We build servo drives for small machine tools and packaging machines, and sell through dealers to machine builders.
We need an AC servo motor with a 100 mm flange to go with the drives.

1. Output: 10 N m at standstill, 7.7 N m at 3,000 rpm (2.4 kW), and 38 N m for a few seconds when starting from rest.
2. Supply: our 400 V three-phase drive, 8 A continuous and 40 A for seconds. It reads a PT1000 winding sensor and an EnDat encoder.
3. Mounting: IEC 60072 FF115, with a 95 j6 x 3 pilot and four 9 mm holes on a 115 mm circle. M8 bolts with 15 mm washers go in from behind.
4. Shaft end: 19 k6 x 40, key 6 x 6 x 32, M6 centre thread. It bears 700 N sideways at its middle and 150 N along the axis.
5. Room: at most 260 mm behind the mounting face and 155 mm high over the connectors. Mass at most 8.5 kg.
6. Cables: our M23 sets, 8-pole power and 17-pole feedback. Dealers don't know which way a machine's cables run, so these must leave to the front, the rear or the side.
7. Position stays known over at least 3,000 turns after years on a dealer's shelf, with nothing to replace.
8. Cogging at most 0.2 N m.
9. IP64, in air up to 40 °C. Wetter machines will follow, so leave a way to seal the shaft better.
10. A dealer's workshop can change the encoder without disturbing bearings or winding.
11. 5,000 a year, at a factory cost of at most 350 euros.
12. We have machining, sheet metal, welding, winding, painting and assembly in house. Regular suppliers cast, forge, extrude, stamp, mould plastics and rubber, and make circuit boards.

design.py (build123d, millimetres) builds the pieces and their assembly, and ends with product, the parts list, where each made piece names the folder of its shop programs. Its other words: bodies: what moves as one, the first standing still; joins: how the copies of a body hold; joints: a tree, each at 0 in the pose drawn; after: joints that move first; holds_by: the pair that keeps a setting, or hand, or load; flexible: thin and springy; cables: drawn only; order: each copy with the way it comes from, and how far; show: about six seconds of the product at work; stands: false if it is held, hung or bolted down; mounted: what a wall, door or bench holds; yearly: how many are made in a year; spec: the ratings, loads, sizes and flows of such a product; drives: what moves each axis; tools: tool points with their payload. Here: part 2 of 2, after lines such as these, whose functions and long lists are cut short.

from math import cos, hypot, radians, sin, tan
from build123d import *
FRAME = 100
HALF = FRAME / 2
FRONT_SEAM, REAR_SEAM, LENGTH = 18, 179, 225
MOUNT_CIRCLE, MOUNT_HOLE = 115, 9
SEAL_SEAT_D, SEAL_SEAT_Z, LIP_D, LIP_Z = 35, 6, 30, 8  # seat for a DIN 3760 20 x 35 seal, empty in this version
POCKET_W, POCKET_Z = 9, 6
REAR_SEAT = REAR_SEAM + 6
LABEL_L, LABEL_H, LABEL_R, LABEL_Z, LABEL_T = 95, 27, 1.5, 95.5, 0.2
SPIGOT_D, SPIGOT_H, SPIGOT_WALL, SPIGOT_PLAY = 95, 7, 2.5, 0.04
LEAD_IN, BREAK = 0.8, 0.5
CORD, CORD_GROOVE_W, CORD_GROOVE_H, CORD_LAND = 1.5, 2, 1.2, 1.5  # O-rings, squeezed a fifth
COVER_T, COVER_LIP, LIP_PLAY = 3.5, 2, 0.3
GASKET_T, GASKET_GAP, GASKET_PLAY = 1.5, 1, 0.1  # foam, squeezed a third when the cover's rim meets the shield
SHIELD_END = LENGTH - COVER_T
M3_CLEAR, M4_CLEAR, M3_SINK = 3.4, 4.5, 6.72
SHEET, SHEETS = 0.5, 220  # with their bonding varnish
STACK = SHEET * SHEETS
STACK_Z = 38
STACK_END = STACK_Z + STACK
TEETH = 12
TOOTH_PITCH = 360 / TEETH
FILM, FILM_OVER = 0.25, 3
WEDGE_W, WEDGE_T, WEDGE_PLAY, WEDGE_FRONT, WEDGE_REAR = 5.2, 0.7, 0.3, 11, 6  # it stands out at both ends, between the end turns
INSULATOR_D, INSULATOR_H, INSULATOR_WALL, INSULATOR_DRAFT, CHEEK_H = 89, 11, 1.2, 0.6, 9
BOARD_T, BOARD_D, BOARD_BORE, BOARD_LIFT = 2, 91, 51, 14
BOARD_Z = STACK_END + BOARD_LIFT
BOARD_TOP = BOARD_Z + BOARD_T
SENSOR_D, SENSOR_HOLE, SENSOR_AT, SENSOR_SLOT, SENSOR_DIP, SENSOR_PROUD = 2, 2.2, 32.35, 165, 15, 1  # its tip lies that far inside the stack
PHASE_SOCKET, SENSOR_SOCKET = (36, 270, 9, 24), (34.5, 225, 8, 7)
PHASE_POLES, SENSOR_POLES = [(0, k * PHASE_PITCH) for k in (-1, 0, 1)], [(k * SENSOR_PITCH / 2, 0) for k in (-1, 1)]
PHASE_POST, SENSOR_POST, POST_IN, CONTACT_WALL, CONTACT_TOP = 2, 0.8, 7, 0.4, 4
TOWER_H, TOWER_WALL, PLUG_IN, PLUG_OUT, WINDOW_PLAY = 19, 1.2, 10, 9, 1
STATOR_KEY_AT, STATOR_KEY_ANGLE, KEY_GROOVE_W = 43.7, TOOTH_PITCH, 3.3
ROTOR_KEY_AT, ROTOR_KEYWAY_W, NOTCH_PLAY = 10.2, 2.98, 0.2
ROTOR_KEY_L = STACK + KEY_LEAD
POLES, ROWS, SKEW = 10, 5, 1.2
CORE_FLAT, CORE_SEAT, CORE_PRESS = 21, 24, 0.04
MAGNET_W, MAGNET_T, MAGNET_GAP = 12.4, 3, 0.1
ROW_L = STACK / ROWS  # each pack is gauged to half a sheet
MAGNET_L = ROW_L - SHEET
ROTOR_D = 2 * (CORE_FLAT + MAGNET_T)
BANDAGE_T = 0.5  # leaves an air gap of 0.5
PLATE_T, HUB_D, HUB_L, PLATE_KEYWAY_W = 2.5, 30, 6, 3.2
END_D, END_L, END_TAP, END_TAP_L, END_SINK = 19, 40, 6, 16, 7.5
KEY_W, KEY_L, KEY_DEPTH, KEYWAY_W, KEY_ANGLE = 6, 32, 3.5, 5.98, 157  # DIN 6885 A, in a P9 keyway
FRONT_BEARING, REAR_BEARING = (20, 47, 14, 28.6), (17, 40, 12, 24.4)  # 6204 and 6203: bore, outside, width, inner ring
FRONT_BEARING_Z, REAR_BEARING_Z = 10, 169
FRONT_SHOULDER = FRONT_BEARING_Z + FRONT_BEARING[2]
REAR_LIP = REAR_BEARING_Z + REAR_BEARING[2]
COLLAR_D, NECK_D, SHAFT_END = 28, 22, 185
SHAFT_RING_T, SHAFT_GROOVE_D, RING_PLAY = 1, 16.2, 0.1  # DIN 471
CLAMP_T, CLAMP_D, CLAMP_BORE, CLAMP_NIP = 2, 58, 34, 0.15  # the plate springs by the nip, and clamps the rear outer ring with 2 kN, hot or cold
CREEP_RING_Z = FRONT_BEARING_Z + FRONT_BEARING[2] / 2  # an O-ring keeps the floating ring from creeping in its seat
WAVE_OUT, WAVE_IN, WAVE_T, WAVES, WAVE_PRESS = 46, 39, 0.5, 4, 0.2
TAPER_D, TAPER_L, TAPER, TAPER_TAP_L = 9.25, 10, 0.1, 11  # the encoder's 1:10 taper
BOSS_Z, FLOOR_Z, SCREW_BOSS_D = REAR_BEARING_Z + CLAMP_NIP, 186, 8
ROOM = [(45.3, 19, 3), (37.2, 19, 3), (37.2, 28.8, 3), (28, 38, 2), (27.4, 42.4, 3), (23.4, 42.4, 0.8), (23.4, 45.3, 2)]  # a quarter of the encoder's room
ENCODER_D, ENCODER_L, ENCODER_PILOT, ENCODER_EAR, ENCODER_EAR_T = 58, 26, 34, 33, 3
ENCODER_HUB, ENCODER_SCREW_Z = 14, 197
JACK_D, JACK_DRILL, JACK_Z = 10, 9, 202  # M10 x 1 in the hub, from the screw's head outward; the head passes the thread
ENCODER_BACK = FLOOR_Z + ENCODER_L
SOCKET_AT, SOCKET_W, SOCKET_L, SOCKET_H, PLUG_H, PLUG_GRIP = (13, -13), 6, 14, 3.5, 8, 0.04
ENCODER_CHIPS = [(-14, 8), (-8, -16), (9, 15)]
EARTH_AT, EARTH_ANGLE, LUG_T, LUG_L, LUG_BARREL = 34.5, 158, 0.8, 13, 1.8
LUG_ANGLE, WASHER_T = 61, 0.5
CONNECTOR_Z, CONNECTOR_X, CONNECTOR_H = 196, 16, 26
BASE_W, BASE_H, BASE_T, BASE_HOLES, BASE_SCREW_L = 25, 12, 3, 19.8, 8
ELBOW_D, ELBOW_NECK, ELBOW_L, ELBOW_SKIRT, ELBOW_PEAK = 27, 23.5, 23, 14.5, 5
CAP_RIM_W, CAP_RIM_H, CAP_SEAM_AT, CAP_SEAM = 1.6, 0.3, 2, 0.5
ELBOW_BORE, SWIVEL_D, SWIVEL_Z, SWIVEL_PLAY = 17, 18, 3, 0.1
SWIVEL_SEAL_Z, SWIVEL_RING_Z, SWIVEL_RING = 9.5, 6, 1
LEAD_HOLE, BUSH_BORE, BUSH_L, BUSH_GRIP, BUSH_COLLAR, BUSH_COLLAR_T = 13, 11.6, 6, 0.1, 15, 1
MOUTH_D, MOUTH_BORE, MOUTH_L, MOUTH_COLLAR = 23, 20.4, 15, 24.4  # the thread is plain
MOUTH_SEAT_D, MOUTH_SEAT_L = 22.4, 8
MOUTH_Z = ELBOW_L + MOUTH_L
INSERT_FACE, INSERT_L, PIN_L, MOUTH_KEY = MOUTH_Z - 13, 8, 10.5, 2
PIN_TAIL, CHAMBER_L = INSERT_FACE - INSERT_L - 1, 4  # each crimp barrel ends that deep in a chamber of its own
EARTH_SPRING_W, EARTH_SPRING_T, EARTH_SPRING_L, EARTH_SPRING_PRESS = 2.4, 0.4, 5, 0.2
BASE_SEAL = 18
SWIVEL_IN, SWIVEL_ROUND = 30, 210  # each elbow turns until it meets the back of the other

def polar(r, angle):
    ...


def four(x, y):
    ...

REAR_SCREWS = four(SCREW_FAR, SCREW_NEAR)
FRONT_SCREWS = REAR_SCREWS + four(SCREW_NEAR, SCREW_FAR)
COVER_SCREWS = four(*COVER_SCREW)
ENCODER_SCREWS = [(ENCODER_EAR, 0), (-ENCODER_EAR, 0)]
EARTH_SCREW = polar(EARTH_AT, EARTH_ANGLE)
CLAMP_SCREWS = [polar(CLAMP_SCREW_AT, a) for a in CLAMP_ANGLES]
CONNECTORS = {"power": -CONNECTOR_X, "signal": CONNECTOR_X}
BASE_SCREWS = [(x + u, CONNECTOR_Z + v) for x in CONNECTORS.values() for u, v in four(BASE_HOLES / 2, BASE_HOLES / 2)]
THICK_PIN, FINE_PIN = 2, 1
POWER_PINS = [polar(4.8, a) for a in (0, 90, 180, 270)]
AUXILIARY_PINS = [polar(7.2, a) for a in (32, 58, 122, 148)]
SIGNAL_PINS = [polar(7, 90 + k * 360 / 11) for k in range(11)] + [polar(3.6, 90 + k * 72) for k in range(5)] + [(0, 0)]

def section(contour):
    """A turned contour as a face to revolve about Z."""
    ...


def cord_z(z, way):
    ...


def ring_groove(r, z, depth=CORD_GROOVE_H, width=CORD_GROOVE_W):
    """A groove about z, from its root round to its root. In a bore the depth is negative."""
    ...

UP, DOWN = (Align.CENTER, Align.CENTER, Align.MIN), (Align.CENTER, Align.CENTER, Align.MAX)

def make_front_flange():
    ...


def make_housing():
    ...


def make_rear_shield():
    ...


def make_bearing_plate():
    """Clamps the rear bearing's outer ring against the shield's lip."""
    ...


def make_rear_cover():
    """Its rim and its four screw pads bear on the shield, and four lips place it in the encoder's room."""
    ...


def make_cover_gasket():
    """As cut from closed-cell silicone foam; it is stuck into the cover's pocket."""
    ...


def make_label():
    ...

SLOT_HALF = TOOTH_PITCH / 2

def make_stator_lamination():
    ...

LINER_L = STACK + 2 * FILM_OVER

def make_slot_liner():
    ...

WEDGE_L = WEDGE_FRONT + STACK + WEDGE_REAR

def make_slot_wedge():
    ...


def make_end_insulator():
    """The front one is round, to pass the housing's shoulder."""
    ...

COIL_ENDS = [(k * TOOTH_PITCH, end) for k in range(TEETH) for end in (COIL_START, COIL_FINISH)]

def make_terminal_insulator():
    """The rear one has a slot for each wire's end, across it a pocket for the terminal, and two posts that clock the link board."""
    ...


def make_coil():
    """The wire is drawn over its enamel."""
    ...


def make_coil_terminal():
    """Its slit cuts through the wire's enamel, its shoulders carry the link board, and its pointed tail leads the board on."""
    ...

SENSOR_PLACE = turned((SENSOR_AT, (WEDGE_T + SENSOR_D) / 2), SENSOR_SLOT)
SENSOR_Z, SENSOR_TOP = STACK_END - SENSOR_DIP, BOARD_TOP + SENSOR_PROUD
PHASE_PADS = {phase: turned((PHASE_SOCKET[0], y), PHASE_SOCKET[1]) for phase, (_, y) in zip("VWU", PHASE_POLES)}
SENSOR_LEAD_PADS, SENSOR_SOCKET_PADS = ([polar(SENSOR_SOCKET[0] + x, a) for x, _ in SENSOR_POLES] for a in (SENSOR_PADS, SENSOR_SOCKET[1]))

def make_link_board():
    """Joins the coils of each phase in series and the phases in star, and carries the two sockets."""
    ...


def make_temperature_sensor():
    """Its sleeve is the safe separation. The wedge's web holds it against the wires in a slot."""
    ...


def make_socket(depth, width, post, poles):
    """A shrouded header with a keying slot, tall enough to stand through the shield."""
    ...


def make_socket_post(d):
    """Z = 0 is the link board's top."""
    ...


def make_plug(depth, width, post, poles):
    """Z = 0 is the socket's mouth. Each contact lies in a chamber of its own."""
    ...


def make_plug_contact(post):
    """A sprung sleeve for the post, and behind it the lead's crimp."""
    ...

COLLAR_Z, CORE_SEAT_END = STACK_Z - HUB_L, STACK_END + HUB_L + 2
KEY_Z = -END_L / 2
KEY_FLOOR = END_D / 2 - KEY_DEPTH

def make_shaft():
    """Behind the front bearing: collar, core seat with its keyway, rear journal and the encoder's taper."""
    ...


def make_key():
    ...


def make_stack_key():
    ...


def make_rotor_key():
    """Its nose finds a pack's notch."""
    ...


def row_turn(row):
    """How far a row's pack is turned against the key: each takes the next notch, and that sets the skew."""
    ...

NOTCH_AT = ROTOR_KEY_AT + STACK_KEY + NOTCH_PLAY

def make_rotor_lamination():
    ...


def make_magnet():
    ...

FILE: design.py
PLATE_BORE = [(CORE_SEAT / 2 + BREAK, HUB_L), (CORE_SEAT / 2, HUB_L - BREAK), (CORE_SEAT / 2, BREAK), (CORE_SEAT / 2 + BREAK, 0)]
PLATE_CONTOUR = [(HUB_D / 2 - BREAK, HUB_L), (HUB_D / 2, HUB_L - BREAK), (HUB_D / 2, PLATE_T), (ROTOR_D / 2, PLATE_T), (ROTOR_D / 2, 0)]


def make_balance_plate():
    """Closes the core's end and takes the balancing holes; its keyway passes the key's lead."""
    with BuildPart() as plate:
        revolve(section(PLATE_CONTOUR + PLATE_BORE[::-1]), Axis.Z)
        Box(NOTCH_AT, PLATE_KEYWAY_W, HUB_L, align=(Align.MIN, Align.CENTER, Align.MIN), mode=Mode.SUBTRACT)
    return plate.part


def make_bandage():
    """Glass tape wound over magnets and plates."""
    with BuildPart() as bandage:
        with BuildSketch():
            Circle(ROTOR_D / 2 + BANDAGE_T)
            Circle(ROTOR_D / 2, mode=Mode.SUBTRACT)
        extrude(amount=STACK + 2 * PLATE_T)
    return bandage.part


# ---------------------------------------------------------------- bought parts
def make_inner_ring(bore, outside, width, between):
    a, b, edge, race = bore / 2, between / 2, width / 20, width / 6
    with BuildPart() as inner:
        revolve(section([(a, edge), (a + edge, 0), (b, 0), (b, 2 * race), (b - race / 2, 3 * race), (b, 4 * race), (b, width), (a + edge, width), (a, width - edge)]), Axis.Z)
    return inner.part


def make_outer_ring(bore, outside, width, between):
    """With its balls and seals."""
    a, b, edge, race = between / 2 + 0.05, outside / 2, width / 20, width / 6
    with BuildPart() as outer:
        revolve(section([(b, edge), (b - edge, 0), (a, 0), (a, 2 * race), (a - race / 2, 3 * race), (a, 4 * race), (a, width), (b - edge, width), (b, width - edge)]), Axis.Z)
    return outer.part


def make_wave_spring():
    """As it sits: four waves, pressed from 3.8 mm free height to the 2 mm in front of the bearing; its 165 N outweigh the shaft's rated pull."""
    rise = (FRONT_BEARING_Z - LIP_Z - WAVE_T + WAVE_PRESS) / 2
    with BuildPart() as spring:
        rims = [Edge.make_spline([(*polar(d / 2, a), rise * (1 - cos(radians(WAVES * a)))) for a in range(0, 360, 10)], periodic=True) for d in (WAVE_IN, WAVE_OUT)]
        add(Solid.extrude(Face.make_surface_from_curves(*rims), (0, 0, WAVE_T)))
    return spring.part


def make_shaft_ring():
    """DIN 471 17 x 1."""
    with BuildPart() as clip:
        with BuildSketch():
            with Locations((0, -0.5)):
                Circle(SHAFT_GROOVE_D / 2 + 1.8)
            with Locations((2.6, 10), (-2.6, 10)):
                Circle(2)
                Circle(0.85, mode=Mode.SUBTRACT)
            Circle(SHAFT_GROOVE_D / 2, mode=Mode.SUBTRACT)
            Rectangle(1.6, 14, align=(Align.CENTER, Align.MIN), mode=Mode.SUBTRACT)
        extrude(amount=SHAFT_RING_T)
    return clip.part


def make_o_ring(bore):
    with BuildPart() as seal:
        Torus((bore + CORD) / 2, CORD / 2)
    return seal.part


def make_cap_screw(d, length):
    """ISO 4762."""
    head, key = {3: (5.5, 2.5), 4: (7, 3), 5: (8.5, 4)}[d]
    with BuildPart() as screw:
        revolve(section([(0, d), (head / 2 - d / 10, d), (head / 2, 0.9 * d), (head / 2, 0), (d / 2, 0), (d / 2, d / 8 - length), (0.39 * d, -length), (0, -length)]), Axis.Z)
        with BuildSketch(Plane.XY.offset(d)):
            RegularPolygon(key / 2, 6, major_radius=False)
        extrude(amount=-0.55 * d, mode=Mode.SUBTRACT)
    return screw.part


def make_button_screw(length):
    """ISO 7380 M3."""
    with BuildPart() as screw:
        revolve(section([(0, 1.65), (1.2, 1.65), (2.6, 0.66), (2.85, 0.25), (2.85, 0), (1.5, 0), (1.5, -length), (0, -length)]), Axis.Z)
        with BuildSketch(Plane.XY.offset(1.65)):
            RegularPolygon(1, 6, major_radius=False)
        extrude(amount=-1, mode=Mode.SUBTRACT)
    return screw.part


def make_countersunk_screw(length):
    """ISO 10642 M3."""
    with BuildPart() as screw:
        revolve(section([(0, 0), (3.36, 0), (1.5, -1.86), (1.5, -length), (0, -length)]), Axis.Z)
        with BuildSketch():
            RegularPolygon(1, 6, major_radius=False)
        extrude(amount=-1.3, mode=Mode.SUBTRACT)
    return screw.part


def make_earth_lug():
    with BuildPart() as lug:
        with BuildSketch():
            Circle(4)
            Rectangle(LUG_L - 5, 4, align=(Align.MIN, Align.CENTER))
            Circle(4.3 / 2, mode=Mode.SUBTRACT)
        extrude(amount=LUG_T)
        with BuildSketch(Plane.YZ.offset(LUG_L - 6)):
            with Locations((0, LUG_BARREL)):
                Circle(LUG_BARREL - 0.1)
        extrude(amount=6)
    return lug.part


def make_lock_washer():
    """DIN 6797 A 4.3, pressed flat."""
    with BuildPart() as washer:
        with BuildSketch():
            Circle(3.2)
            with PolarLocations(3.2, 8):
                Rectangle(1.5, 1.4)
            Circle(4.3 / 2, mode=Mode.SUBTRACT)
        extrude(amount=WASHER_T)
    return washer.part


def make_lead_bush():
    """Keeps the leads off the edges of their hole; the connector's base covers its collar."""
    bore, r, collar = BUSH_BORE / 2, (LEAD_HOLE + BUSH_GRIP) / 2, BUSH_COLLAR / 2
    with BuildPart() as bush:
        revolve(section([(bore, BUSH_COLLAR_T), (collar, BUSH_COLLAR_T), (collar, 0), (r, 0), (r, 1 - BUSH_L), (r - 0.3, -BUSH_L), (bore, -BUSH_L)]), Axis.Z)
    return bush.part


SCALE_Z, SCALE_D = FLOOR_Z + 4, 48


def make_encoder_body():
    """Located by its pilot in the rear shield's bore and held by two ears."""
    r, pilot, bore, board = ENCODER_D / 2, (ENCODER_PILOT - SPIGOT_PLAY) / 2, ENCODER_HUB / 2 + 0.3, ENCODER_BACK - BOARD_T
    with BuildPart() as body:
        revolve(section([(pilot - 3, FLOOR_Z), (pilot - 3, FLOOR_Z - 2), (pilot - BREAK, FLOOR_Z - 2), (pilot, FLOOR_Z - 2 + BREAK), (pilot, FLOOR_Z), (r, FLOOR_Z), (r, ENCODER_BACK),
                         (r - 1.5, ENCODER_BACK), (r - 1.5, board), (bore, board), (bore, SCALE_Z + 2.5), (SCALE_D / 2 + 1, SCALE_Z + 2.5), (SCALE_D / 2 + 1, SCALE_Z - 1),
                         (bore, SCALE_Z - 1), (bore, FLOOR_Z)]), Axis.Z)
        with BuildSketch(Plane.XY.offset(FLOOR_Z)):
            SlotCenterToCenter(2 * ENCODER_EAR, 8)
            Circle(r - 1, mode=Mode.SUBTRACT)
            with Locations(*ENCODER_SCREWS):
                Circle(M3_CLEAR / 2, mode=Mode.SUBTRACT)
        extrude(amount=ENCODER_EAR_T)
    return body.part


def make_encoder_board():
    """The encoder's back, with its keyed twelve-pole socket."""
    with BuildPart() as board:
        with BuildSketch(Plane.XY.offset(ENCODER_BACK)):
            Circle(ENCODER_D / 2 - 1.5)
            Circle(ENCODER_HUB / 2 + 0.3, mode=Mode.SUBTRACT)
        extrude(amount=-BOARD_T)
        with Locations(*[(x, y, ENCODER_BACK) for x, y in ENCODER_CHIPS]):
            Box(8, 8, 1.2, align=UP)
        with Locations((*SOCKET_AT, ENCODER_BACK)):
            Box(SOCKET_W + 2, SOCKET_L + 2, SOCKET_H, align=UP)
            Box(SOCKET_W, SOCKET_L, SOCKET_H, align=UP, mode=Mode.SUBTRACT)
            with Locations((-SOCKET_W / 2, 0)):
                Box(2, 3, SOCKET_H, align=UP, mode=Mode.SUBTRACT)
    return board.part


def make_encoder_plug():
    with BuildPart() as plug:
        Box(SOCKET_W + PLUG_GRIP, SOCKET_L + PLUG_GRIP, PLUG_H, align=UP)
        with Locations((-SOCKET_W / 2, 0)):
            Box(1.6, 2.8, PLUG_H, align=UP)
    return plug.part


def make_encoder_hub():
    """Taper, hub with its jacking thread, and scale disc."""
    r, tip, top = ENCODER_HUB / 2, SHAFT_END - TAPER_L + 1, ENCODER_BACK - 2
    with BuildPart() as hub:
        revolve(section([(2.7, tip), ((TAPER_D - TAPER * (TAPER_L - 1)) / 2, tip), ((TAPER_D + TAPER) / 2, SHAFT_END + 1), (r, SHAFT_END + 1), (r, SCALE_Z), (SCALE_D / 2, SCALE_Z),
                         (SCALE_D / 2, SCALE_Z + 1.5), (r, SCALE_Z + 1.5), (r, top), (JACK_D / 2, top), (JACK_D / 2, JACK_Z), (JACK_DRILL / 2, JACK_Z),
                         (JACK_DRILL / 2, ENCODER_SCREW_Z), (2.7, ENCODER_SCREW_Z)]), Axis.Z)
    return hub.part


# The connectors stand on Z = 0 with the mouth toward +X.
MOUTH = Plane.YZ.shift_origin((0, 0, CONNECTOR_H))


def make_connector_base():
    """It is screwed down before the elbow is latched in. Its bare underside earths it on the shield's bare pad."""
    holes = four(BASE_HOLES / 2, BASE_HOLES / 2)
    with BuildPart() as base:
        with BuildSketch():
            RectangleRounded(BASE_W, BASE_W, 2.5)
        extrude(amount=BASE_H)
        chamfer(base.faces().sort_by(Axis.Z)[-1].edges(), 0.6)
        with BuildSketch(Plane.XY.offset(BASE_T)):
            with Locations(*four(BASE_HOLES / 2 + 2, BASE_HOLES / 2 + 2)):
                RectangleRounded(10.2, 10.2, 3.1)
        extrude(amount=BASE_H, mode=Mode.SUBTRACT)
        with Locations(*holes):
            Hole(3.2 / 2)
        # Bore, with the recess that traps the bush's collar, and the grooves of snap ring and O-ring
        seal, recess = (BASE_SEAL + CORD) / 2, BUSH_COLLAR / 2 + LIP_PLAY
        revolve(section([(0, 0), (recess, 0), (recess, BUSH_COLLAR_T), (LEAD_HOLE / 2, BUSH_COLLAR_T), (LEAD_HOLE / 2, SWIVEL_Z), (SWIVEL_D / 2, SWIVEL_Z),
                         (SWIVEL_D / 2, BASE_H - 1), (SWIVEL_D / 2 + LEAD_IN, BASE_H), (0, BASE_H)]), Axis.Z, mode=Mode.SUBTRACT)
        revolve(section(ring_groove(SWIVEL_D / 2, SWIVEL_RING_Z, -SWIVEL_RING / 2, SWIVEL_RING)), Axis.Z, mode=Mode.SUBTRACT)
        revolve(section([(seal - CORD_GROOVE_W / 2, 0), (seal + CORD_GROOVE_W / 2, 0), (seal + CORD_GROOVE_W / 2, CORD_GROOVE_H), (seal - CORD_GROOVE_W / 2, CORD_GROOVE_H)]), Axis.Z, mode=Mode.SUBTRACT)
    return base.part


def mitre(d, down, out):
    """Two round limbs of d that meet at right angles on the mouth's axis."""
    with BuildPart(mode=Mode.PRIVATE) as limbs:
        with BuildLine() as path:
            Polyline((0, 0, down), (0, 0, CONNECTOR_H), (out, 0, CONNECTOR_H))
        with BuildSketch(Plane.XY.offset(down)):
            Circle(d / 2)
        sweep(path=path.wire(), transition=Transition.RIGHT)
    return limbs.part


def make_connector_elbow():
    r, stem = ELBOW_D / 2, (SWIVEL_D - SWIVEL_PLAY) / 2
    with BuildPart(mode=Mode.PRIVATE) as rim:
        add(mitre(ELBOW_D + 2 * CAP_RIM_H, 0, ELBOW_L))
        with Locations(Location((0, 0, CONNECTOR_H), (0, -45, 0))):
            Box(CAP_RIM_W, 2 * ELBOW_D, ELBOW_D, align=UP, mode=Mode.INTERSECT)
    with BuildPart() as elbow:
        add(mitre(ELBOW_D, 0, ELBOW_L))
        chamfer(elbow.faces().sort_by(Axis.X)[-1].edges(), 0.7)
        revolve(section([(0, 0), (0, SWIVEL_Z), (stem - BREAK, SWIVEL_Z), (stem, SWIVEL_Z + BREAK), (stem, BASE_H), (r + 1, BASE_H), (r + 1, 0)]), Axis.Z, mode=Mode.SUBTRACT)
        # The neck shows under the back cap and rises to a peak below the barrel
        with BuildSketch(Plane.XZ):
            Polygon((-r - 1, BASE_H), (CONNECTOR_H - BASE_H, BASE_H), (ELBOW_PEAK, CONNECTOR_H - ELBOW_PEAK), (0, ELBOW_SKIRT), (-r - 1, ELBOW_SKIRT), align=None)
        extrude(amount=r + 1, both=True, mode=Mode.SUBTRACT)
        with Locations((0, 0, BASE_H)):
            Cylinder(ELBOW_NECK / 2, CONNECTOR_H - BASE_H, align=UP)
        # The back cap has a seam down each side, and a rim along the mitre
        with Locations(*[(-CAP_SEAM_AT, side * r, ELBOW_SKIRT) for side in (1, -1)]):
            Box(CAP_SEAM, 2 * CAP_SEAM, CONNECTOR_H + CAP_SEAM_AT - ELBOW_SKIRT, align=UP, mode=Mode.SUBTRACT)
        add(rim.part)
        # The stem's grooves, the way for the leads and the mouth's seat
        for groove in (ring_groove(SWIVEL_D / 2, SWIVEL_SEAL_Z), ring_groove(SWIVEL_D / 2, SWIVEL_RING_Z, CORD_GROOVE_H, SWIVEL_RING)):
            revolve(section(groove), Axis.Z, mode=Mode.SUBTRACT)
        Cylinder(LEAD_HOLE / 2, CONNECTOR_H, align=UP, mode=Mode.SUBTRACT)
        add(mitre(ELBOW_BORE, ELBOW_SKIRT, ELBOW_L), mode=Mode.SUBTRACT)
        with BuildSketch(MOUTH.offset(ELBOW_L)):
            Circle(MOUTH_SEAT_D / 2)
        extrude(amount=-MOUTH_SEAT_L, mode=Mode.SUBTRACT)
    return elbow.part


def make_swivel_ring():
    """A slit ring of round wire that latches the elbow in its base."""
    with BuildPart() as ring:
        with BuildSketch(Plane.XZ):
            with Locations((SWIVEL_D / 2, 0)):
                Circle(SWIVEL_RING / 2)
        revolve(axis=Axis.Z, revolution_arc=330)
    return ring.part


def make_connector_mouth():
    """The plated sleeve: M23 x 1 with three flats for a quick-lock plug. Z runs out of the mouth from the swivel's axis."""
    r, seat = MOUTH_D / 2, ELBOW_L - MOUTH_SEAT_L
    with BuildPart() as mouth:
        revolve(section([(ELBOW_BORE / 2, seat), (MOUTH_SEAT_D / 2, seat), (MOUTH_SEAT_D / 2, ELBOW_L), (MOUTH_COLLAR / 2, ELBOW_L), (MOUTH_COLLAR / 2, ELBOW_L + 1.5), (r - 0.4, ELBOW_L + 1.5), (r - 0.4, ELBOW_L + 3),
                         (r + 0.3, ELBOW_L + 3), (r + 0.3, MOUTH_Z - 4.5), (r, MOUTH_Z - 4), (r, MOUTH_Z - 0.4), (r - 0.4, MOUTH_Z), (MOUTH_BORE / 2, MOUTH_Z),
                         (MOUTH_BORE / 2, INSERT_FACE - INSERT_L), (ELBOW_BORE / 2, INSERT_FACE - INSERT_L)]), Axis.Z)
        with BuildSketch(Plane.XY.offset(ELBOW_L + 2)):
            with PolarLocations(r + 0.6, 3, 90):
                Rectangle(2, 12)
        extrude(amount=MOUTH_L - 6, mode=Mode.SUBTRACT)
        with Locations((0, -MOUTH_BORE / 2, INSERT_FACE - INSERT_L)):  # keys the insert and the plug
            Box(MOUTH_KEY, 1.4, MOUTH_Z - INSERT_FACE + INSERT_L - 2, align=UP)
    return mouth.part


def make_insert(shroud, *pins):
    """It reaches back beyond the crimp barrels."""
    with BuildPart() as insert:
        with Locations((0, 0, INSERT_FACE)):
            Cylinder(MOUTH_BORE / 2, INSERT_L, align=DOWN)
            Cylinder(ELBOW_BORE / 2 - 0.1, INSERT_FACE - PIN_TAIL + CHAMBER_L, align=DOWN)
        for d, places in pins:
            with Locations(*places):
                Cylinder(d / 2, INSERT_FACE, align=UP, mode=Mode.SUBTRACT)
                Cylinder(d / 2 + 0.1, PIN_TAIL, align=UP, mode=Mode.SUBTRACT)
        with BuildSketch(Plane.XY.offset(INSERT_FACE)):
            Circle(MOUTH_BORE / 2)
            Circle(MOUTH_BORE / 2 - 0.8, mode=Mode.SUBTRACT)
        extrude(amount=shroud)
        with Locations((0, -MOUTH_BORE / 2)):
            Box(MOUTH_KEY + 0.1, 1.5, MOUTH_Z, align=UP, mode=Mode.SUBTRACT)
    return insert.part


def make_earth_spring():
    """Grips the earth pin and presses on the mouth's bore, which earths mouth and elbow."""
    (pin, _), z, tongue = POWER_PINS[0], INSERT_FACE - INSERT_L + 1, MOUTH_BORE / 2 + EARTH_SPRING_PRESS
    with BuildPart() as spring:
        with BuildSketch(Plane.XY.offset(z)):
            with Locations((pin, 0)):
                Circle(0.8 * THICK_PIN)
                Rectangle(tongue - pin, EARTH_SPRING_W, align=(Align.MIN, Align.CENTER))
                Circle(THICK_PIN / 2, mode=Mode.SUBTRACT)
        extrude(amount=EARTH_SPRING_T)
        with Locations((tongue, 0, z)):
            Box(EARTH_SPRING_T, EARTH_SPRING_W, EARTH_SPRING_L, align=(Align.MAX, Align.CENTER, Align.MIN))
    return spring.part


def make_power_insert():
    with BuildPart() as insert:
        add(make_insert(12, (THICK_PIN, POWER_PINS), (FINE_PIN, AUXILIARY_PINS)))
        add(make_earth_spring(), mode=Mode.SUBTRACT)
    return insert.part


def make_pin(d):
    with BuildPart() as pin:
        with Locations((0, 0, PIN_TAIL)):
            Cylinder(d / 2, INSERT_FACE + PIN_L - PIN_TAIL, align=UP)
        fillet(pin.edges().sort_by(Axis.Z)[-1], 0.4 * d)
    return pin.part


# ---------------------------------------------------------------- places
MOTOR = Location(Plane((0, 0, HALF), x_dir=(0, 1, 0), z_dir=(1, 0, 0)))  # the shaft runs along x, the label faces -y
FLIP = Rot(180, 0, 0)


def at(z=0, angle=0, xy=(0, 0)):
    return MOTOR * Pos(*xy, z) * Rot(0, 0, angle)


def connector(name):
    return Pos(CONNECTOR_Z, CONNECTORS[name], FRAME) * Rot(0, 0, 180)


def mouth(name):
    return connector(name) * Location(MOUTH)


def on_board(socket, height=0):
    return at(BOARD_TOP + height, socket[1], polar(*socket[:2]))


# Row and angle of each magnet. North and south take turns round a pack, and a pack's turn is a whole pair of poles but for the skew.
NORTH, SOUTH = ([(row, KEY_ANGLE + row_turn(row) + pole * 360 / POLES) for row in range(ROWS) for pole in range(first, POLES, 2)] for first in (0, 1))
ROW_SHEETS = SHEETS // ROWS

if __name__ == "__main__":
    stator_sheet, rotor_sheet, liner, wedge, coil, terminal = make_stator_lamination(), make_rotor_lamination(), make_slot_liner(), make_slot_wedge(), make_coil(), make_coil_terminal()
    magnet, plate, bush = make_magnet(), make_balance_plate(), make_lead_bush()
    phase_post, sensor_post, phase_contact, sensor_contact = make_socket_post(PHASE_POST), make_socket_post(SENSOR_POST), make_plug_contact(PHASE_POST), make_plug_contact(SENSOR_POST)
    base, elbow, sleeve, thick_pin, fine_pin = make_connector_base(), make_connector_elbow(), make_connector_mouth(), make_pin(THICK_PIN), make_pin(FINE_PIN)
    body_seal, base_seal, swivel_seal, swivel_ring = make_o_ring(SPIGOT_D - 2 * CORD), make_o_ring(BASE_SEAL), make_o_ring(SWIVEL_D - 2 * CORD), make_swivel_ring()
    flange_screw, shield_screw, encoder_screw = make_cap_screw(4, 20), make_cap_screw(4, 16), make_cap_screw(3, 8)
    button_screw, cover_screw = make_button_screw(BASE_SCREW_L), make_countersunk_screw(10)
    assembly = Compound(children=[
        at() * make_housing(),  # Housing-1
        at() * make_front_flange(),  # Front flange-1
        at() * make_rear_shield(),  # Rear shield-1
        at() * make_rear_cover(),  # Rear cover-1
        Pos(LABEL_Z, -HALF, HALF) * Rot(90, 0, 0) * make_label(),  # Label-1
        *[at(STACK_Z + k * SHEET) * stator_sheet for k in range(SHEETS)],  # Stator lamination
        *[at(STACK_Z - FILM_OVER, SLOT_HALF + k * TOOTH_PITCH) * liner for k in range(TEETH)],  # Slot liner
        *[at(STACK_Z - WEDGE_FRONT, SLOT_HALF + k * TOOTH_PITCH) * wedge for k in range(TEETH)],  # Slot wedge
        at(STACK_Z) * FLIP * make_end_insulator(),  # End insulator-1
        at(STACK_END) * make_terminal_insulator(),  # Terminal insulator-1
        *[at(STACK_Z, k * TOOTH_PITCH) * coil for k in range(TEETH)],  # Coil
        *[at(STACK_END, angle) * Pos(*end) * terminal for angle, end in COIL_ENDS],  # Coil terminal
        at(BOARD_Z) * make_link_board(),  # Link board-1
        on_board(PHASE_SOCKET) * make_socket(*PHASE_SOCKET[2:], PHASE_POST, PHASE_POLES),  # Phase socket-1
        on_board(SENSOR_SOCKET) * make_socket(*SENSOR_SOCKET[2:], SENSOR_POST, SENSOR_POLES),  # Sensor socket-1
        *[on_board(PHASE_SOCKET) * Pos(*xy) * phase_post for xy in PHASE_POLES],  # Phase post
        *[on_board(SENSOR_SOCKET) * Pos(*xy) * sensor_post for xy in SENSOR_POLES],  # Sensor post
        on_board(PHASE_SOCKET, TOWER_H) * make_plug(*PHASE_SOCKET[2:], PHASE_POST, PHASE_POLES),  # Phase plug-1
        on_board(SENSOR_SOCKET, TOWER_H) * make_plug(*SENSOR_SOCKET[2:], SENSOR_POST, SENSOR_POLES),  # Sensor plug-1
        *[on_board(PHASE_SOCKET, TOWER_H) * Pos(*xy) * phase_contact for xy in PHASE_POLES],  # Phase contact
        *[on_board(SENSOR_SOCKET, TOWER_H) * Pos(*xy) * sensor_contact for xy in SENSOR_POLES],  # Sensor contact
        at(SENSOR_Z, xy=SENSOR_PLACE) * make_temperature_sensor(),  # Temperature sensor-1
        at(0, KEY_ANGLE) * make_shaft(),  # Shaft-1
        at(KEY_Z, KEY_ANGLE) * Pos(KEY_FLOOR, 0, 0) * make_key(),  # Key-1
        at(STACK_Z, STATOR_KEY_ANGLE) * Pos(STATOR_KEY_AT, 0, 0) * make_stack_key(),  # Stack key-1
        at(STACK_Z, KEY_ANGLE) * Pos(ROTOR_KEY_AT, 0, 0) * make_rotor_key(),  # Rotor key-1
        *[at(STACK_Z + k * SHEET, KEY_ANGLE + row_turn(k // ROW_SHEETS)) * rotor_sheet for k in range(SHEETS)],  # Rotor lamination
        *[at(STACK_Z + (row + 0.5) * ROW_L - MAGNET_L / 2, angle) * magnet for row, angle in NORTH],  # Magnet
        *[at(STACK_Z + (row + 0.5) * ROW_L - MAGNET_L / 2, angle) * magnet for row, angle in SOUTH],  # South magnet
        at(STACK_Z, KEY_ANGLE) * FLIP * plate,  # Balance plate-1
        at(STACK_END, KEY_ANGLE) * plate,  # Balance plate-2
        at(STACK_Z - PLATE_T) * make_bandage(),  # Bandage-1
        at(FRONT_BEARING_Z) * make_inner_ring(*FRONT_BEARING),  # Front bearing inner ring-1
        at(FRONT_BEARING_Z) * make_outer_ring(*FRONT_BEARING),  # Front bearing outer ring-1
        at(REAR_BEARING_Z) * make_inner_ring(*REAR_BEARING),  # Rear bearing inner ring-1
        at(REAR_BEARING_Z) * make_outer_ring(*REAR_BEARING),  # Rear bearing outer ring-1
        at(LIP_Z) * make_wave_spring(),  # Wave spring-1
        at(CREEP_RING_Z) * make_o_ring(FRONT_BEARING[1]),  # Creep ring-1
        at(REAR_BEARING_Z - CLAMP_T) * make_bearing_plate(),  # Bearing plate-1
        *[at(REAR_BEARING_Z - CLAMP_T, xy=xy) * FLIP * button_screw for xy in CLAMP_SCREWS],  # Bearing plate screw
        at(REAR_LIP) * make_shaft_ring(),  # Shaft retaining ring-1
        at() * make_encoder_body(),  # Encoder body-1
        at() * make_encoder_board(),  # Encoder board-1
        at() * make_encoder_hub(),  # Encoder hub-1
        at(ENCODER_BACK, xy=SOCKET_AT) * make_encoder_plug(),  # Encoder plug-1
        at(ENCODER_SCREW_Z) * make_cap_screw(5, 30),  # Hub screw-1
        *[at(FLOOR_Z + ENCODER_EAR_T, xy=xy) * encoder_screw for xy in ENCODER_SCREWS],  # Encoder screw
        at(FLOOR_Z, LUG_ANGLE, EARTH_SCREW) * make_earth_lug(),  # Earth lug-1
        at(FLOOR_Z + LUG_T, xy=EARTH_SCREW) * make_lock_washer(),  # Lock washer-1
        at(FLOOR_Z + LUG_T + WASHER_T, xy=EARTH_SCREW) * make_cap_screw(4, 8),  # Earth screw-1
        at(cord_z(FRONT_SEAM, 1)) * body_seal,  # Body seal-1
        at(cord_z(REAR_SEAM, -1)) * body_seal,  # Body seal-2
        at(SHIELD_END + GASKET_GAP - GASKET_T) * make_cover_gasket(),  # Cover gasket-1
        *[at(POCKET_Z, xy=xy) * FLIP * flange_screw for xy in FRONT_SCREWS],  # Flange screw
        *[at(REAR_SEAT, xy=xy) * shield_screw for xy in REAR_SCREWS],  # Shield screw
        *[at(LENGTH, xy=xy) * cover_screw for xy in COVER_SCREWS],  # Cover screw
        *[connector(name) * bush for name in CONNECTORS],  # Lead bush
        *[connector(name) * base for name in CONNECTORS],  # Connector base
        *[connector(name) * elbow for name in CONNECTORS],  # Connector elbow
        *[mouth(name) * sleeve for name in CONNECTORS],  # Connector mouth
        *[connector(name) * Pos(0, 0, CORD_GROOVE_H / 2) * base_seal for name in CONNECTORS],  # Connector seal
        *[connector(name) * Pos(0, 0, SWIVEL_SEAL_Z) * swivel_seal for name in CONNECTORS],  # Swivel seal
        *[connector(name) * Pos(0, 0, SWIVEL_RING_Z) * swivel_ring for name in CONNECTORS],  # Swivel ring
        *[Pos(z, x, FRAME + BASE_T) * button_screw for x, z in BASE_SCREWS],  # Connector screw
        mouth("power") * make_power_insert(),  # Power insert-1
        mouth("power") * make_earth_spring(),  # Earth spring-1
        mouth("signal") * make_insert(1, (FINE_PIN, SIGNAL_PINS)),  # Signal insert-1
        *[mouth("power") * Pos(*xy) * thick_pin for xy in POWER_PINS],  # Power pin
        *[mouth("power") * Pos(*xy) * fine_pin for xy in AUXILIARY_PINS],  # Auxiliary pin
        *[mouth("signal") * Pos(*xy) * fine_pin for xy in SIGNAL_PINS],  # Signal pin
    ])


def copies(piece, count):
    return [f"{piece}-{k + 1}" for k in range(count)]


def place(xy, z):
    """From the pieces' coordinates to the product's."""
    return [z, xy[0], xy[1] + HALF]


def way(x, y, z):
    return [z, x, y]


FORWARD, REARWARD, ABOVE, BELOW = [-1, 0, 0], [1, 0, 0], [0, 0, 1], [0, 0, -1]
STATOR_SHEETS, ROTOR_SHEETS = copies("Stator lamination", SHEETS), copies("Rotor lamination", SHEETS)
PACKS = [ROTOR_SHEETS[row * ROW_SHEETS:][:ROW_SHEETS] for row in range(ROWS)]
LINERS, WEDGES, COILS, TERMINALS = copies("Slot liner", TEETH), copies("Slot wedge", TEETH), copies("Coil", TEETH), copies("Coil terminal", len(COIL_ENDS))
MAGNETS = dict(zip(copies("Magnet", len(NORTH)) + copies("South magnet", len(SOUTH)), NORTH + SOUTH))
SENSOR_WEDGE = WEDGES[int(SENSOR_SLOT // TOOTH_PITCH)]
POWER_CONTACTS = copies("Power pin", len(POWER_PINS)) + copies("Auxiliary pin", len(AUXILIARY_PINS))
PHASE_POSTS, SENSOR_POSTS = copies("Phase post", len(PHASE_POLES)), copies("Sensor post", len(SENSOR_POLES))
SIGNAL_CONTACTS = copies("Signal pin", len(SIGNAL_PINS))
BLACK = "#26282a paint"
ENCODER = "inductive multiturn absolute encoder, EnDat, 32 periods, 4096 turns, 5 V 0.2 A, taper hub with M10 x 1 jacking thread"
RECEPTACLE = "M23 rotatable angled receptacle with friction swivel and separate flange, 630 V, 30 A continuous, IP67"
POWER_INSERT = "M23 pin insert with earthing spring, 8 poles, 630 V"
PHASE_HEADER, PHASE_PLUG = (f"keyed 3-pole {kind}, 7.62 mm pitch, 630 V 41 A" for kind in ("board header", "latching plug with crimp contacts"))
SENSOR_HEADER, SENSOR_PLUG = (f"keyed 2-pole {kind}, 3 mm pitch" for kind in ("board header", "latching plug with crimp contacts"))
MAGNET = f"NdFeB loaf magnet N45UH {MAGNET_L} x {MAGNET_W} x {MAGNET_T}, nickel plated, magnetised through its thickness"


def put(names, side=None, travel=None, **more):
    return {"put": [names] if isinstance(names, str) else names, **({"from": side, "travel": travel} if side else {}), **more}


def stacked(name, sheets):
    """Sheets are piled on a mandrel, clamped and baked, which bonds their varnish and makes them one pack."""
    return {"group": name, "steps": [put(sheets[0]), *[put(sheet, REARWARD, 5) for sheet in sheets[1:]]]}

def cable(d, finish, *points):
    """points: (body, place, heading) in the pieces' coordinates."""
    return {"d": d, "finish": finish, "through": [[body, place(xyz[:2], xyz[2]), way(*heading)] for body, xyz, heading in points]}


def to_contact(name, pin):
    """Up through the lead hole, round the elbow and into the back of a contact. The leads lie in the hole as their contacts do, but closer."""
    x, z = CONNECTORS[name] - pin[0] * BUNDLE, CONNECTOR_Z + pin[1] * BUNDLE
    return [("frame", (x, ROOM[0][0], z), (0, 1, 0)), (f"{name} elbow", (x, HALF + BASE_H, z), (0, 1, 0)),
            *[(f"{name} elbow", (CONNECTORS[name] - pin[0], HALF + CONNECTOR_H + pin[1], CONNECTOR_Z - PIN_TAIL + back), (0, 0, -1)) for back in (CHAMBER_L, 0)]]


def stator_lead(d, finish, pad, lane, pin):
    """From its plug round the encoder, in a lane at (radius, z), to a contact of the power connector. The arc is the swivel's slack."""
    r, z = lane
    arc = [("frame", (*polar(r, a), z), (*polar(1, a - 90), 0)) for a in (200, 180, 160)]
    return cable(d, finish, *[("frame", (*pad, BOARD_TOP + TOWER_H + height), (0, 0, 1)) for height in (CONTACT_TOP, PLUG_OUT)], *arc, *to_contact("power", pin))


BUNDLE, PHASE_LEAD, SENSOR_LEAD, HARNESS = 0.7, 2, 1, 3  # 1 mm2 in PTFE, AWG 28 in PTFE of two layers, and twelve AWG 30 in a sleeve
LUG_END = (*(a + b for a, b in zip(EARTH_SCREW, polar(LUG_L, LUG_ANGLE))), FLOOR_Z + LUG_BARREL)
PLUG_SIDE = (SOCKET_AT[0] + SOCKET_W / 2, SOCKET_AT[1], ENCODER_BACK + PLUG_H - HARNESS / 2 - 0.5)
PHASE_WAYS = {"U": ("#2050c0", (37.5, 209), POWER_PINS[1]), "V": ("#7a4a26", (37.5, 204), POWER_PINS[3]), "W": ("#202020", (37.5, 206.5), POWER_PINS[2])}
SENSOR_WAYS = [((33, 199), AUXILIARY_PINS[2]), ((36, 199), AUXILIARY_PINS[3])]

product = {
    "name": "AC servo motor 8LSA46, 100 mm flange, 10 N m",
    "yearly": 5000,
    "pieces": {
        "Housing": {"folder": "housing", "material": "aluminium 6063-T6", "finish": BLACK},
        "Front flange": {"folder": "front_flange", "material": "aluminium A380", "finish": "aluminium"},
        "Rear shield": {"folder": "rear_shield", "material": "aluminium A380", "finish": BLACK},
        "Rear cover": {"folder": "rear_cover", "material": "aluminium A380", "finish": BLACK},
        "Cover gasket": {"folder": "cover_gasket", "material": "foam", "finish": "black rubber"},  # closed-cell silicone
        "Label": {"folder": "label", "material": "PET", "finish": "white plastic"},
        "Stator lamination": {"folder": "stator_lamination", "material": "electrical steel M400-50A", "finish": "steel"},
        "Slot liner": {"folder": "slot_liner", "material": "PET", "finish": "#efe9d5 plastic", "flexible": True},  # faced with aramid paper on both sides, class F
        "Slot wedge": {"folder": "slot_wedge", "material": "PPSU", "finish": "#c9a23a plastic"},
        "End insulator": {"folder": "end_insulator", "material": "PPS-GF40", "finish": "#6f8f4a plastic"},
        "Terminal insulator": {"folder": "terminal_insulator", "material": "PPS-GF40", "finish": "#6f8f4a plastic"},
        "Coil": {"folder": "coil", "material": "copper", "finish": "copper", "flexible": True},  # grade 2 enamel, class 200
        "Link board": {"folder": "link_board", "material": "FR4"},
        "Coil terminal": {"bought": "insulation displacement terminal with solder tail, for magnet wire of 0.9 to 1", "material": "copper", "finish": "tin", "grams": 0.4},
        "Phase socket": {"bought": PHASE_HEADER, "material": "PPS-GF40", "finish": "#d8cfae plastic", "grams": 4},
        "Phase post": {"bought": PHASE_HEADER, "material": "copper", "finish": "tin", "grams": 0.5},
        "Phase plug": {"bought": PHASE_PLUG, "material": "PPS-GF40", "finish": "black plastic", "grams": 5},
        "Phase contact": {"bought": PHASE_PLUG, "material": "copper", "finish": "tin", "grams": 0.5},
        "Sensor socket": {"bought": SENSOR_HEADER, "material": "PPS-GF40", "finish": "#d8cfae plastic", "grams": 1.2},
        "Sensor post": {"bought": SENSOR_HEADER, "material": "brass", "finish": "gold", "grams": 0.08},
        "Sensor plug": {"bought": SENSOR_PLUG, "material": "PPS-GF40", "finish": "black plastic", "grams": 1},
        "Sensor contact": {"bought": SENSOR_PLUG, "material": "phosphor bronze", "finish": "gold", "grams": 0.2},
        "Temperature sensor": {"bought": "PT1000 slot sensor in a 2 mm double sleeve, reinforced insulation, 4 kV", "finish": "white plastic", "material": "polyimide", "grams": 0.2},
        "Shaft": {"folder": "shaft", "material": "steel C45", "finish": "steel"},
        "Key": {"bought": "parallel key DIN 6885 A 6x6x32", "material": "steel C45", "finish": "steel", "grams": 8.6},
        "Stack key": {"bought": "key steel DIN 6880 3 x 3, 110 long", "material": "steel C45", "finish": "steel", "grams": 7.6},
        "Rotor key": {"bought": f"key steel DIN 6880 3 x 3, {ROTOR_KEY_L:g} long, one end chamfered", "material": "steel C45", "finish": "steel", "grams": 8.6},
        "Rotor lamination": {"folder": "rotor_lamination", "material": "electrical steel M400-50A", "finish": "steel"},
        "Magnet": {"bought": f"{MAGNET}, north on the curved face", "material": "NdFeB", "finish": "nickel", "grams": 5.5},
        "South magnet": {"bought": f"{MAGNET}, south on the curved face", "material": "NdFeB", "finish": "nickel", "grams": 5.5},
        "Balance plate": {"folder": "balance_plate", "material": "brass C360", "finish": "brass"},
        "Bandage": {"bought": "glass banding tape with epoxy, class H, 20 mm wide", "material": "glass fibre", "finish": "#c9b56a plastic", "grams": 16},
        # Both bearings are 2RS C3, greased for life
        "Front bearing inner ring": {"bought": "BEARING 6204", "finish": "blackened steel"},
        "Front bearing outer ring": {"bought": "BEARING 6204", "finish": "blackened steel"},
        "Rear bearing inner ring": {"bought": "BEARING 6203"},
        "Rear bearing outer ring": {"bought": "BEARING 6203"},
        "Wave spring": {"bought": "bearing preload wave spring 46 x 39 x 0.5, 165 N", "material": "spring steel", "finish": "blackened steel", "grams": 1.9, "flexible": True},
        "Creep ring": {"bought": "ORING 47x1.5", "material": "rubber FKM"},
        "Bearing plate": {"folder": "bearing_plate", "material": "structural steel S355", "finish": "zinc steel"},
        "Shaft retaining ring": {"bought": "retaining ring DIN 471 17x1", "material": "spring steel", "finish": "blackened steel", "grams": 0.9, "flexible": True},
        "Encoder body": {"bought": ENCODER, "material": "aluminium", "finish": "aluminium", "grams": 90},
        "Encoder board": {"bought": ENCODER, "material": "FR4", "finish": "#1d6b3a plastic", "grams": 12},
        "Encoder hub": {"bought": ENCODER, "material": "steel", "finish": "steel", "grams": 30},
        "Encoder plug": {"bought": "keyed 12-pole board plug, 2 mm pitch", "material": "PBT-GF30", "finish": "black plastic", "grams": 1},
        # Every screw comes with a locking patch, but for the earth screw, which has a toothed washer
        "Bearing plate screw": {"bought": "ISO7380 M3x8", "finish": "zinc steel"},
        "Hub screw": {"bought": "ISO4762 M5x30"},
        "Encoder screw": {"bought": "ISO4762 M3x8"},
        "Earth lug": {"bought": "crimp ring terminal DIN 46234 4-1", "material": "copper", "finish": "tin", "grams": 0.8},
        "Lock washer": {"bought": "toothed lock washer DIN 6797 A 4.3", "material": "spring steel", "finish": "zinc steel", "grams": 0.1},
        "Lead bush": {"bought": "insulating grommet for a 13 hole", "material": "PA6 V0", "finish": "black plastic", "grams": 0.25},
        "Earth screw": {"bought": "ISO4762 M4x8"},
        "Body seal": {"bought": "ORING 92x1.5", "material": "rubber FKM"},
        "Connector seal": {"bought": "ORING 18x1.5", "material": "rubber FKM"},
        "Swivel seal": {"bought": "ORING 15x1.5", "material": "rubber FKM"},
        "Flange screw": {"bought": "ISO4762 M4x20", "finish": "zinc steel"},
        "Shield screw": {"bought": "ISO4762 M4x16", "finish": "blackened steel"},
        "Cover screw": {"bought": "ISO10642 M3x10", "finish": "blackened steel"},
        "Connector screw": {"bought": "ISO7380 M3x8", "finish": "blackened steel"},
        "Connector base": {"bought": RECEPTACLE, "material": "zinc", "finish": BLACK, "grams": 20},
        "Connector elbow": {"bought": RECEPTACLE, "material": "zinc", "finish": BLACK, "grams": 55},
        "Connector mouth": {"bought": RECEPTACLE, "material": "brass", "finish": "nickel", "grams": 16},
        "Swivel ring": {"bought": RECEPTACLE, "material": "spring steel", "finish": "steel", "grams": 0.3, "flexible": True},
        "Power insert": {"bought": POWER_INSERT, "material": "PA6-GF30 V0", "finish": "#5a3020 plastic", "grams": 5},
        "Earth spring": {"bought": POWER_INSERT, "material": "phosphor bronze", "finish": "tin", "grams": 0.1, "flexible": True},
        "Signal insert": {"bought": "M23 pin insert, 17 poles, 63 V", "material": "PBT-GF30 V0", "finish": "#d8cfae plastic", "grams": 4},
        "Power pin": {"bought": "crimp pin contact 2 mm, 30 A continuous", "material": "brass", "finish": "gold", "grams": 0.55},
        "Auxiliary pin": {"bought": "crimp pin contact 1 mm, 7 A", "material": "brass", "finish": "gold", "grams": 0.14},
        "Signal pin": {"bought": "crimp pin contact 1 mm, 7 A", "material": "brass", "finish": "gold", "grams": 0.14},
    },
    "bodies": {
        "frame": ["Housing-1"],
        "rotor": ["Shaft-1", "Key-1", "Rotor key-1", *ROTOR_SHEETS, *MAGNETS, "Balance plate-1", "Balance plate-2", "Bandage-1", "Front bearing inner ring-1", "Rear bearing inner ring-1",
                  "Shaft retaining ring-1", "Encoder hub-1", "Hub screw-1"],
        "power elbow": ["Connector elbow-1", "Connector mouth-1", "Swivel seal-1", "Swivel ring-1", "Power insert-1", "Earth spring-1", *POWER_CONTACTS],
        "signal elbow": ["Connector elbow-2", "Connector mouth-2", "Swivel seal-2", "Swivel ring-2", "Signal insert-1", *SIGNAL_CONTACTS],
    },
    "joins": [
        ["Label-1", "Housing-1", "glue"], ["Cover gasket-1", "Rear cover-1", "glue"],  # both self-adhesive
        *[[sheet, following, "glue"] for pack in (STATOR_SHEETS, *PACKS) for sheet, following in zip(pack, pack[1:])],  # by their bonding varnish
        *[[sheet, "Housing-1", "press"] for sheet in STATOR_SHEETS],  # shrunk in
        ["Stack key-1", "Housing-1", "glue"],  # by a retaining compound for 230 C; it only clocks the stator, so that the sockets meet their windows
        # The impregnating resin bonds insulators, liners, coils, wedges and sensor
        ["End insulator-1", STATOR_SHEETS[0], "glue"], ["Terminal insulator-1", STATOR_SHEETS[-1], "glue"],
        *[[liner, "Terminal insulator-1", "glue"] for liner in LINERS],
        *[[part, liner, "glue"] for parts in (COILS, WEDGES) for part, liner in zip(parts, LINERS)],
        ["Temperature sensor-1", SENSOR_WEDGE, "glue"], ["Temperature sensor-1", "Link board-1", "glue"],
        *[[terminal, "Terminal insulator-1", "press"] for terminal in TERMINALS],
        *[[terminal, COILS[k // 2], "clamp"] for k, terminal in enumerate(TERMINALS)],
        *[[part, "Link board-1", "solder"] for part in (*TERMINALS, *PHASE_POSTS, *SENSOR_POSTS)],
        *[[part, "Shaft-1", "press"] for part in ("Key-1", "Rotor key-1", "Balance plate-1", "Balance plate-2", "Front bearing inner ring-1", "Rear bearing inner ring-1", *ROTOR_SHEETS)],
        # Each magnet is glued to all the sheets of its pack, of which one in the middle is named
        *[[magnet, held, "glue"] for magnet, (row, _) in MAGNETS.items() for held in (PACKS[row][(ROW_SHEETS - 1) // 2], "Bandage-1")],
        ["Bandage-1", "Balance plate-1", "glue"], ["Bandage-1", "Balance plate-2", "glue"],
        ["Rear bearing outer ring-1", "Rear shield-1", "press"],
        ["Shaft retaining ring-1", "Shaft-1", "snap"],
        *[[bush, "Rear shield-1", "press"] for bush in copies("Lead bush", 2)],
        # The plugs, the inserts and the contacts latch by their own clips, which a release tool opens
        ["Encoder plug-1", "Encoder board-1", "press"], ["Phase plug-1", "Phase socket-1", "press"], ["Sensor plug-1", "Sensor socket-1", "press"],
        ["Power insert-1", "Connector mouth-1", "press"], ["Signal insert-1", "Connector mouth-2", "press"],
        *[[pin, "Power insert-1", "press"] for pin in POWER_CONTACTS],
        *[[pin, "Signal insert-1", "press"] for pin in SIGNAL_CONTACTS],
    ],
    "joints": [
        {"name": "shaft", "type": "hinge", "on": "frame", "moves": "rotor", "at": place((0, 0), FRONT_BEARING_Z), "axis": REARWARD},
        {"name": "power swivel", "type": "hinge", "on": "frame", "moves": "power elbow", "at": [CONNECTOR_Z, -CONNECTOR_X, FRAME + BASE_H], "axis": [0, 0, 1],
         "range": [-SWIVEL_IN, SWIVEL_ROUND], "after": {"signal swivel": 90}, "holds_by": ["Connector base-1", "Connector elbow-1"]},
        {"name": "signal swivel", "type": "hinge", "on": "frame", "moves": "signal elbow", "at": [CONNECTOR_Z, CONNECTOR_X, FRAME + BASE_H], "axis": [0, 0, -1],
         "range": [-SWIVEL_IN, SWIVEL_ROUND], "after": {"power swivel": 90}, "holds_by": ["Connector base-2", "Connector elbow-2"]},
    ],
    "stands": False, "mounted": ["Front flange-1"],  # it works bolted by its flange; on the bench it lies on its flat side
    # 1.65 N m/A, 99 V per 1000 rpm and 1.9 ohm between leads; 10 N m at stall
    "drives": [{"joint": "shaft", "by": ["Coil-1", "Magnet-1"], "rated": 7.7, "peak": 38, "speed": 18000, "brake": False}],
    "tools": [{"on": "Shaft-1", "at": place((0, 0), -END_L), "payload_kg": 0}],  # the shaft carries a torque and a side load, not a payload: see the loads
    # The motor holds no electronics for power: the drive in the cabinet feeds it through the two connectors,
    # holds the fuses and the overload trip, and stops it by its safe torque off.
    #   Phases U, V, W: drive's inverter, 400 V, 4.7 A rated, 6.1 A at stall, 36 A peak for seconds; three 2 mm pins, 1 mm2 leads, the phase plug, the link board, twelve coils in star.
    #   Earth: the fourth 2 mm pin; by its spring to the connector's shell, and by a 1 mm2 lead to the lug and its own screw in the rear shield.
    #     Housing, flange, cover and connector bases are screwed to it on faces that are bare of paint.
    #   Winding sensor: drive's PT1000 input, 1 mA; two 1 mm pins of the power connector, the sensor plug, the link board. The other two pins are for a brake, which this version lacks.
    #   Encoder: drive's EnDat card, 5 V, 0.2 A; supply, sense, sine, cosine, clock and data by the twelve-core harness from the signal connector to its plug.
    "cables": [
        *[stator_lead(PHASE_LEAD, f"{colour} plastic", PHASE_PADS[phase], lane, pin) for phase, (colour, lane, pin) in PHASE_WAYS.items()],
        *[stator_lead(SENSOR_LEAD, "white plastic", pad, lane, pin) for pad, (lane, pin) in zip(SENSOR_SOCKET_PADS, SENSOR_WAYS)],
        *[cable(SENSOR_LEAD, "white plastic", ("frame", (*SENSOR_PLACE, SENSOR_TOP), (0, 0, 1)), ("frame", (*pad, BOARD_TOP), (0, 0, -1))) for pad in SENSOR_LEAD_PADS],
        cable(PHASE_LEAD, "#9cc22a plastic", ("frame", LUG_END, (*polar(1, LUG_ANGLE), 0)), *to_contact("power", POWER_PINS[0])),
        cable(HARNESS, "grey plastic", ("frame", PLUG_SIDE, (1, 0, 0)), ("frame", (35, 5, ENCODER_BACK), (0, 1, -0.5)), ("frame", (26, 26, CONNECTOR_Z + 3), (-0.7, 0.7, -0.3)),
              *to_contact("signal", SIGNAL_PINS[-1])[:-1]),  # at the insert's back its cores fan out to their contacts
    ],
    "order": [
        {"group": "board", "steps": [put("Link board-1"), put(["Phase socket-1", *PHASE_POSTS], REARWARD, 5), put(["Sensor socket-1", *SENSOR_POSTS], REARWARD, 5)]},
        {"group": "stator", "steps": [
            stacked("stator pack", STATOR_SHEETS),
            put("@stator pack"),
            put("Stack key-1", way(*polar(1, STATOR_KEY_ANGLE), 0), 10),
            put("End insulator-1", FORWARD, 10),
            put("Terminal insulator-1", REARWARD, 10),
            put(LINERS, REARWARD, LINER_L + INSULATOR_H),
            put(COILS, in_place="wound"),  # the needle lays both ends of each coil in their slots
            put(TERMINALS, REARWARD, BOARD_LIFT),
            put(WEDGES, FORWARD, WEDGE_L),
            put("@board", REARWARD, 10),
            put("Temperature sensor-1", REARWARD, SENSOR_TOP - SENSOR_Z)]},  # then the stator is soldered, impregnated under vacuum with its sockets capped, and cured
        {"group": "rotor", "steps": [
            put("Shaft-1"),
            put("Balance plate-1", REARWARD, SHAFT_END - COLLAR_Z),
            put("Rotor key-1", way(*polar(1, KEY_ANGLE), 0), 10),
            *[step for row, pack in enumerate(PACKS) for step in (stacked(f"pack {row + 1}", pack), put(f"@pack {row + 1}", REARWARD, SHAFT_END - STACK_Z - row * ROW_L))],
            put("Balance plate-2", REARWARD, SHAFT_END - STACK_END),
            *[put(magnet, way(*polar(1, angle), 0), 10) for magnet, (_, angle) in MAGNETS.items()],
            put("Bandage-1", in_place="wound"),  # then the rotor is cured and balanced
            put(["Front bearing inner ring-1", "Front bearing outer ring-1"], FORWARD, END_L + FRONT_SHOULDER),
            {"group": "rear shield", "steps": [
                put("Rear shield-1"),
                put(["Rear bearing inner ring-1", "Rear bearing outer ring-1"], FORWARD, 20),
                put("Bearing plate-1", FORWARD, 10),
                put(copies("Bearing plate screw", len(CLAMP_SCREWS)), FORWARD, 10),
                put("Body seal-2", FORWARD, 20)]},
            put("@rear shield", REARWARD, 25),
            put("Shaft retaining ring-1", REARWARD, 45)]},
        {"group": "flange", "steps": [put("Front flange-1"), put("Body seal-1", REARWARD, 10), put("Wave spring-1", REARWARD, 20), put("Creep ring-1", REARWARD, 15)]},
        {"group": "cover", "steps": [put("Rear cover-1"), put("Cover gasket-1", FORWARD, 10)]},
        # Each elbow is wired on the bench
        *[{"group": f"{name} elbow", "steps": [
            put([f"Connector elbow-{k}", f"Connector mouth-{k}", f"Swivel ring-{k}"]),
            put(f"Swivel seal-{k}", BELOW, 10),
            {"group": f"{name} contacts", "steps": [put(insert), put(contacts, REARWARD, 30)]},
            put(f"@{name} contacts", FORWARD, 30)]}
          for k, name, insert, contacts in ((1, "power", ["Power insert-1", "Earth spring-1"], POWER_CONTACTS), (2, "signal", "Signal insert-1", SIGNAL_CONTACTS))],
        put("Housing-1"),
        put("@stator", REARWARD, REAR_SEAM - FRONT_SEAM),  # into the housing at 200 C, with 0.2 of play
        put("@flange", FORWARD, 10),
        put(copies("Flange screw", len(FRONT_SCREWS)), FORWARD, 30),
        put("@rotor", REARWARD, REAR_SEAM + END_L),  # on a guide against the magnets' pull; the sockets enter the shield's windows
        put(copies("Shield screw", len(REAR_SCREWS)), REARWARD, 55),
        put(copies("Lead bush", 2), ABOVE, 10),
        put(copies("Connector seal", 2), ABOVE, 10),
        put(copies("Connector base", 2), ABOVE, 15),
        put(copies("Connector screw", len(BASE_SCREWS)), ABOVE, 25),
        *[put(f"@{name} elbow", ABOVE, 15) for name in CONNECTORS],  # the leads drop into the open encoder room, where their contacts are latched into the plugs
        put("Earth lug-1", REARWARD, 40),
        put("Lock washer-1", REARWARD, 40),
        put("Earth screw-1", REARWARD, 45),
        put(["Phase plug-1", *copies("Phase contact", len(PHASE_POLES))], REARWARD, 50),
        put(["Sensor plug-1", *copies("Sensor contact", len(SENSOR_POLES))], REARWARD, 50),
        put(["Encoder body-1", "Encoder board-1", "Encoder hub-1"], REARWARD, 50),
        put("Hub screw-1", REARWARD, 60),
        put(copies("Encoder screw", len(ENCODER_SCREWS)), REARWARD, 45),  # then the poles' angle is measured and stored in the encoder
        put("Encoder plug-1", REARWARD, 15),
        put("@cover", REARWARD, 10),
        put(copies("Cover screw", len(COVER_SCREWS)), REARWARD, 15),
        put("Key-1", way(*polar(1, KEY_ANGLE), 0), 10),
        put("Label-1", [0, -1, 0], 5),
    ],
    "show": [{"move": {"shaft": 720}, "seconds": 2}, {"move": {"shaft": 540}, "seconds": 0.8}, {"move": {"power swivel": 120, "signal swivel": 120}, "seconds": 1.2},
             {"move": {"shaft": 1800}, "seconds": 2, "steady": True}, {"move": {"power swivel": 0, "signal swivel": 0}, "seconds": 1}],
    "spec": {"grams": 7300, "size": [LENGTH + END_L, FRAME, 140], "volts": 400, "watts": 2400, "ip": 64, "mates": [["Front flange-1", f"PCD {MOUNT_CIRCLE}"]],
             "loads": [{"on": "Shaft-1", "newtons": 700, "way": [0, 0, -1], "at": place((0, 0), KEY_Z)}, {"joint": "shaft", "newton_metres": 38}]},
}
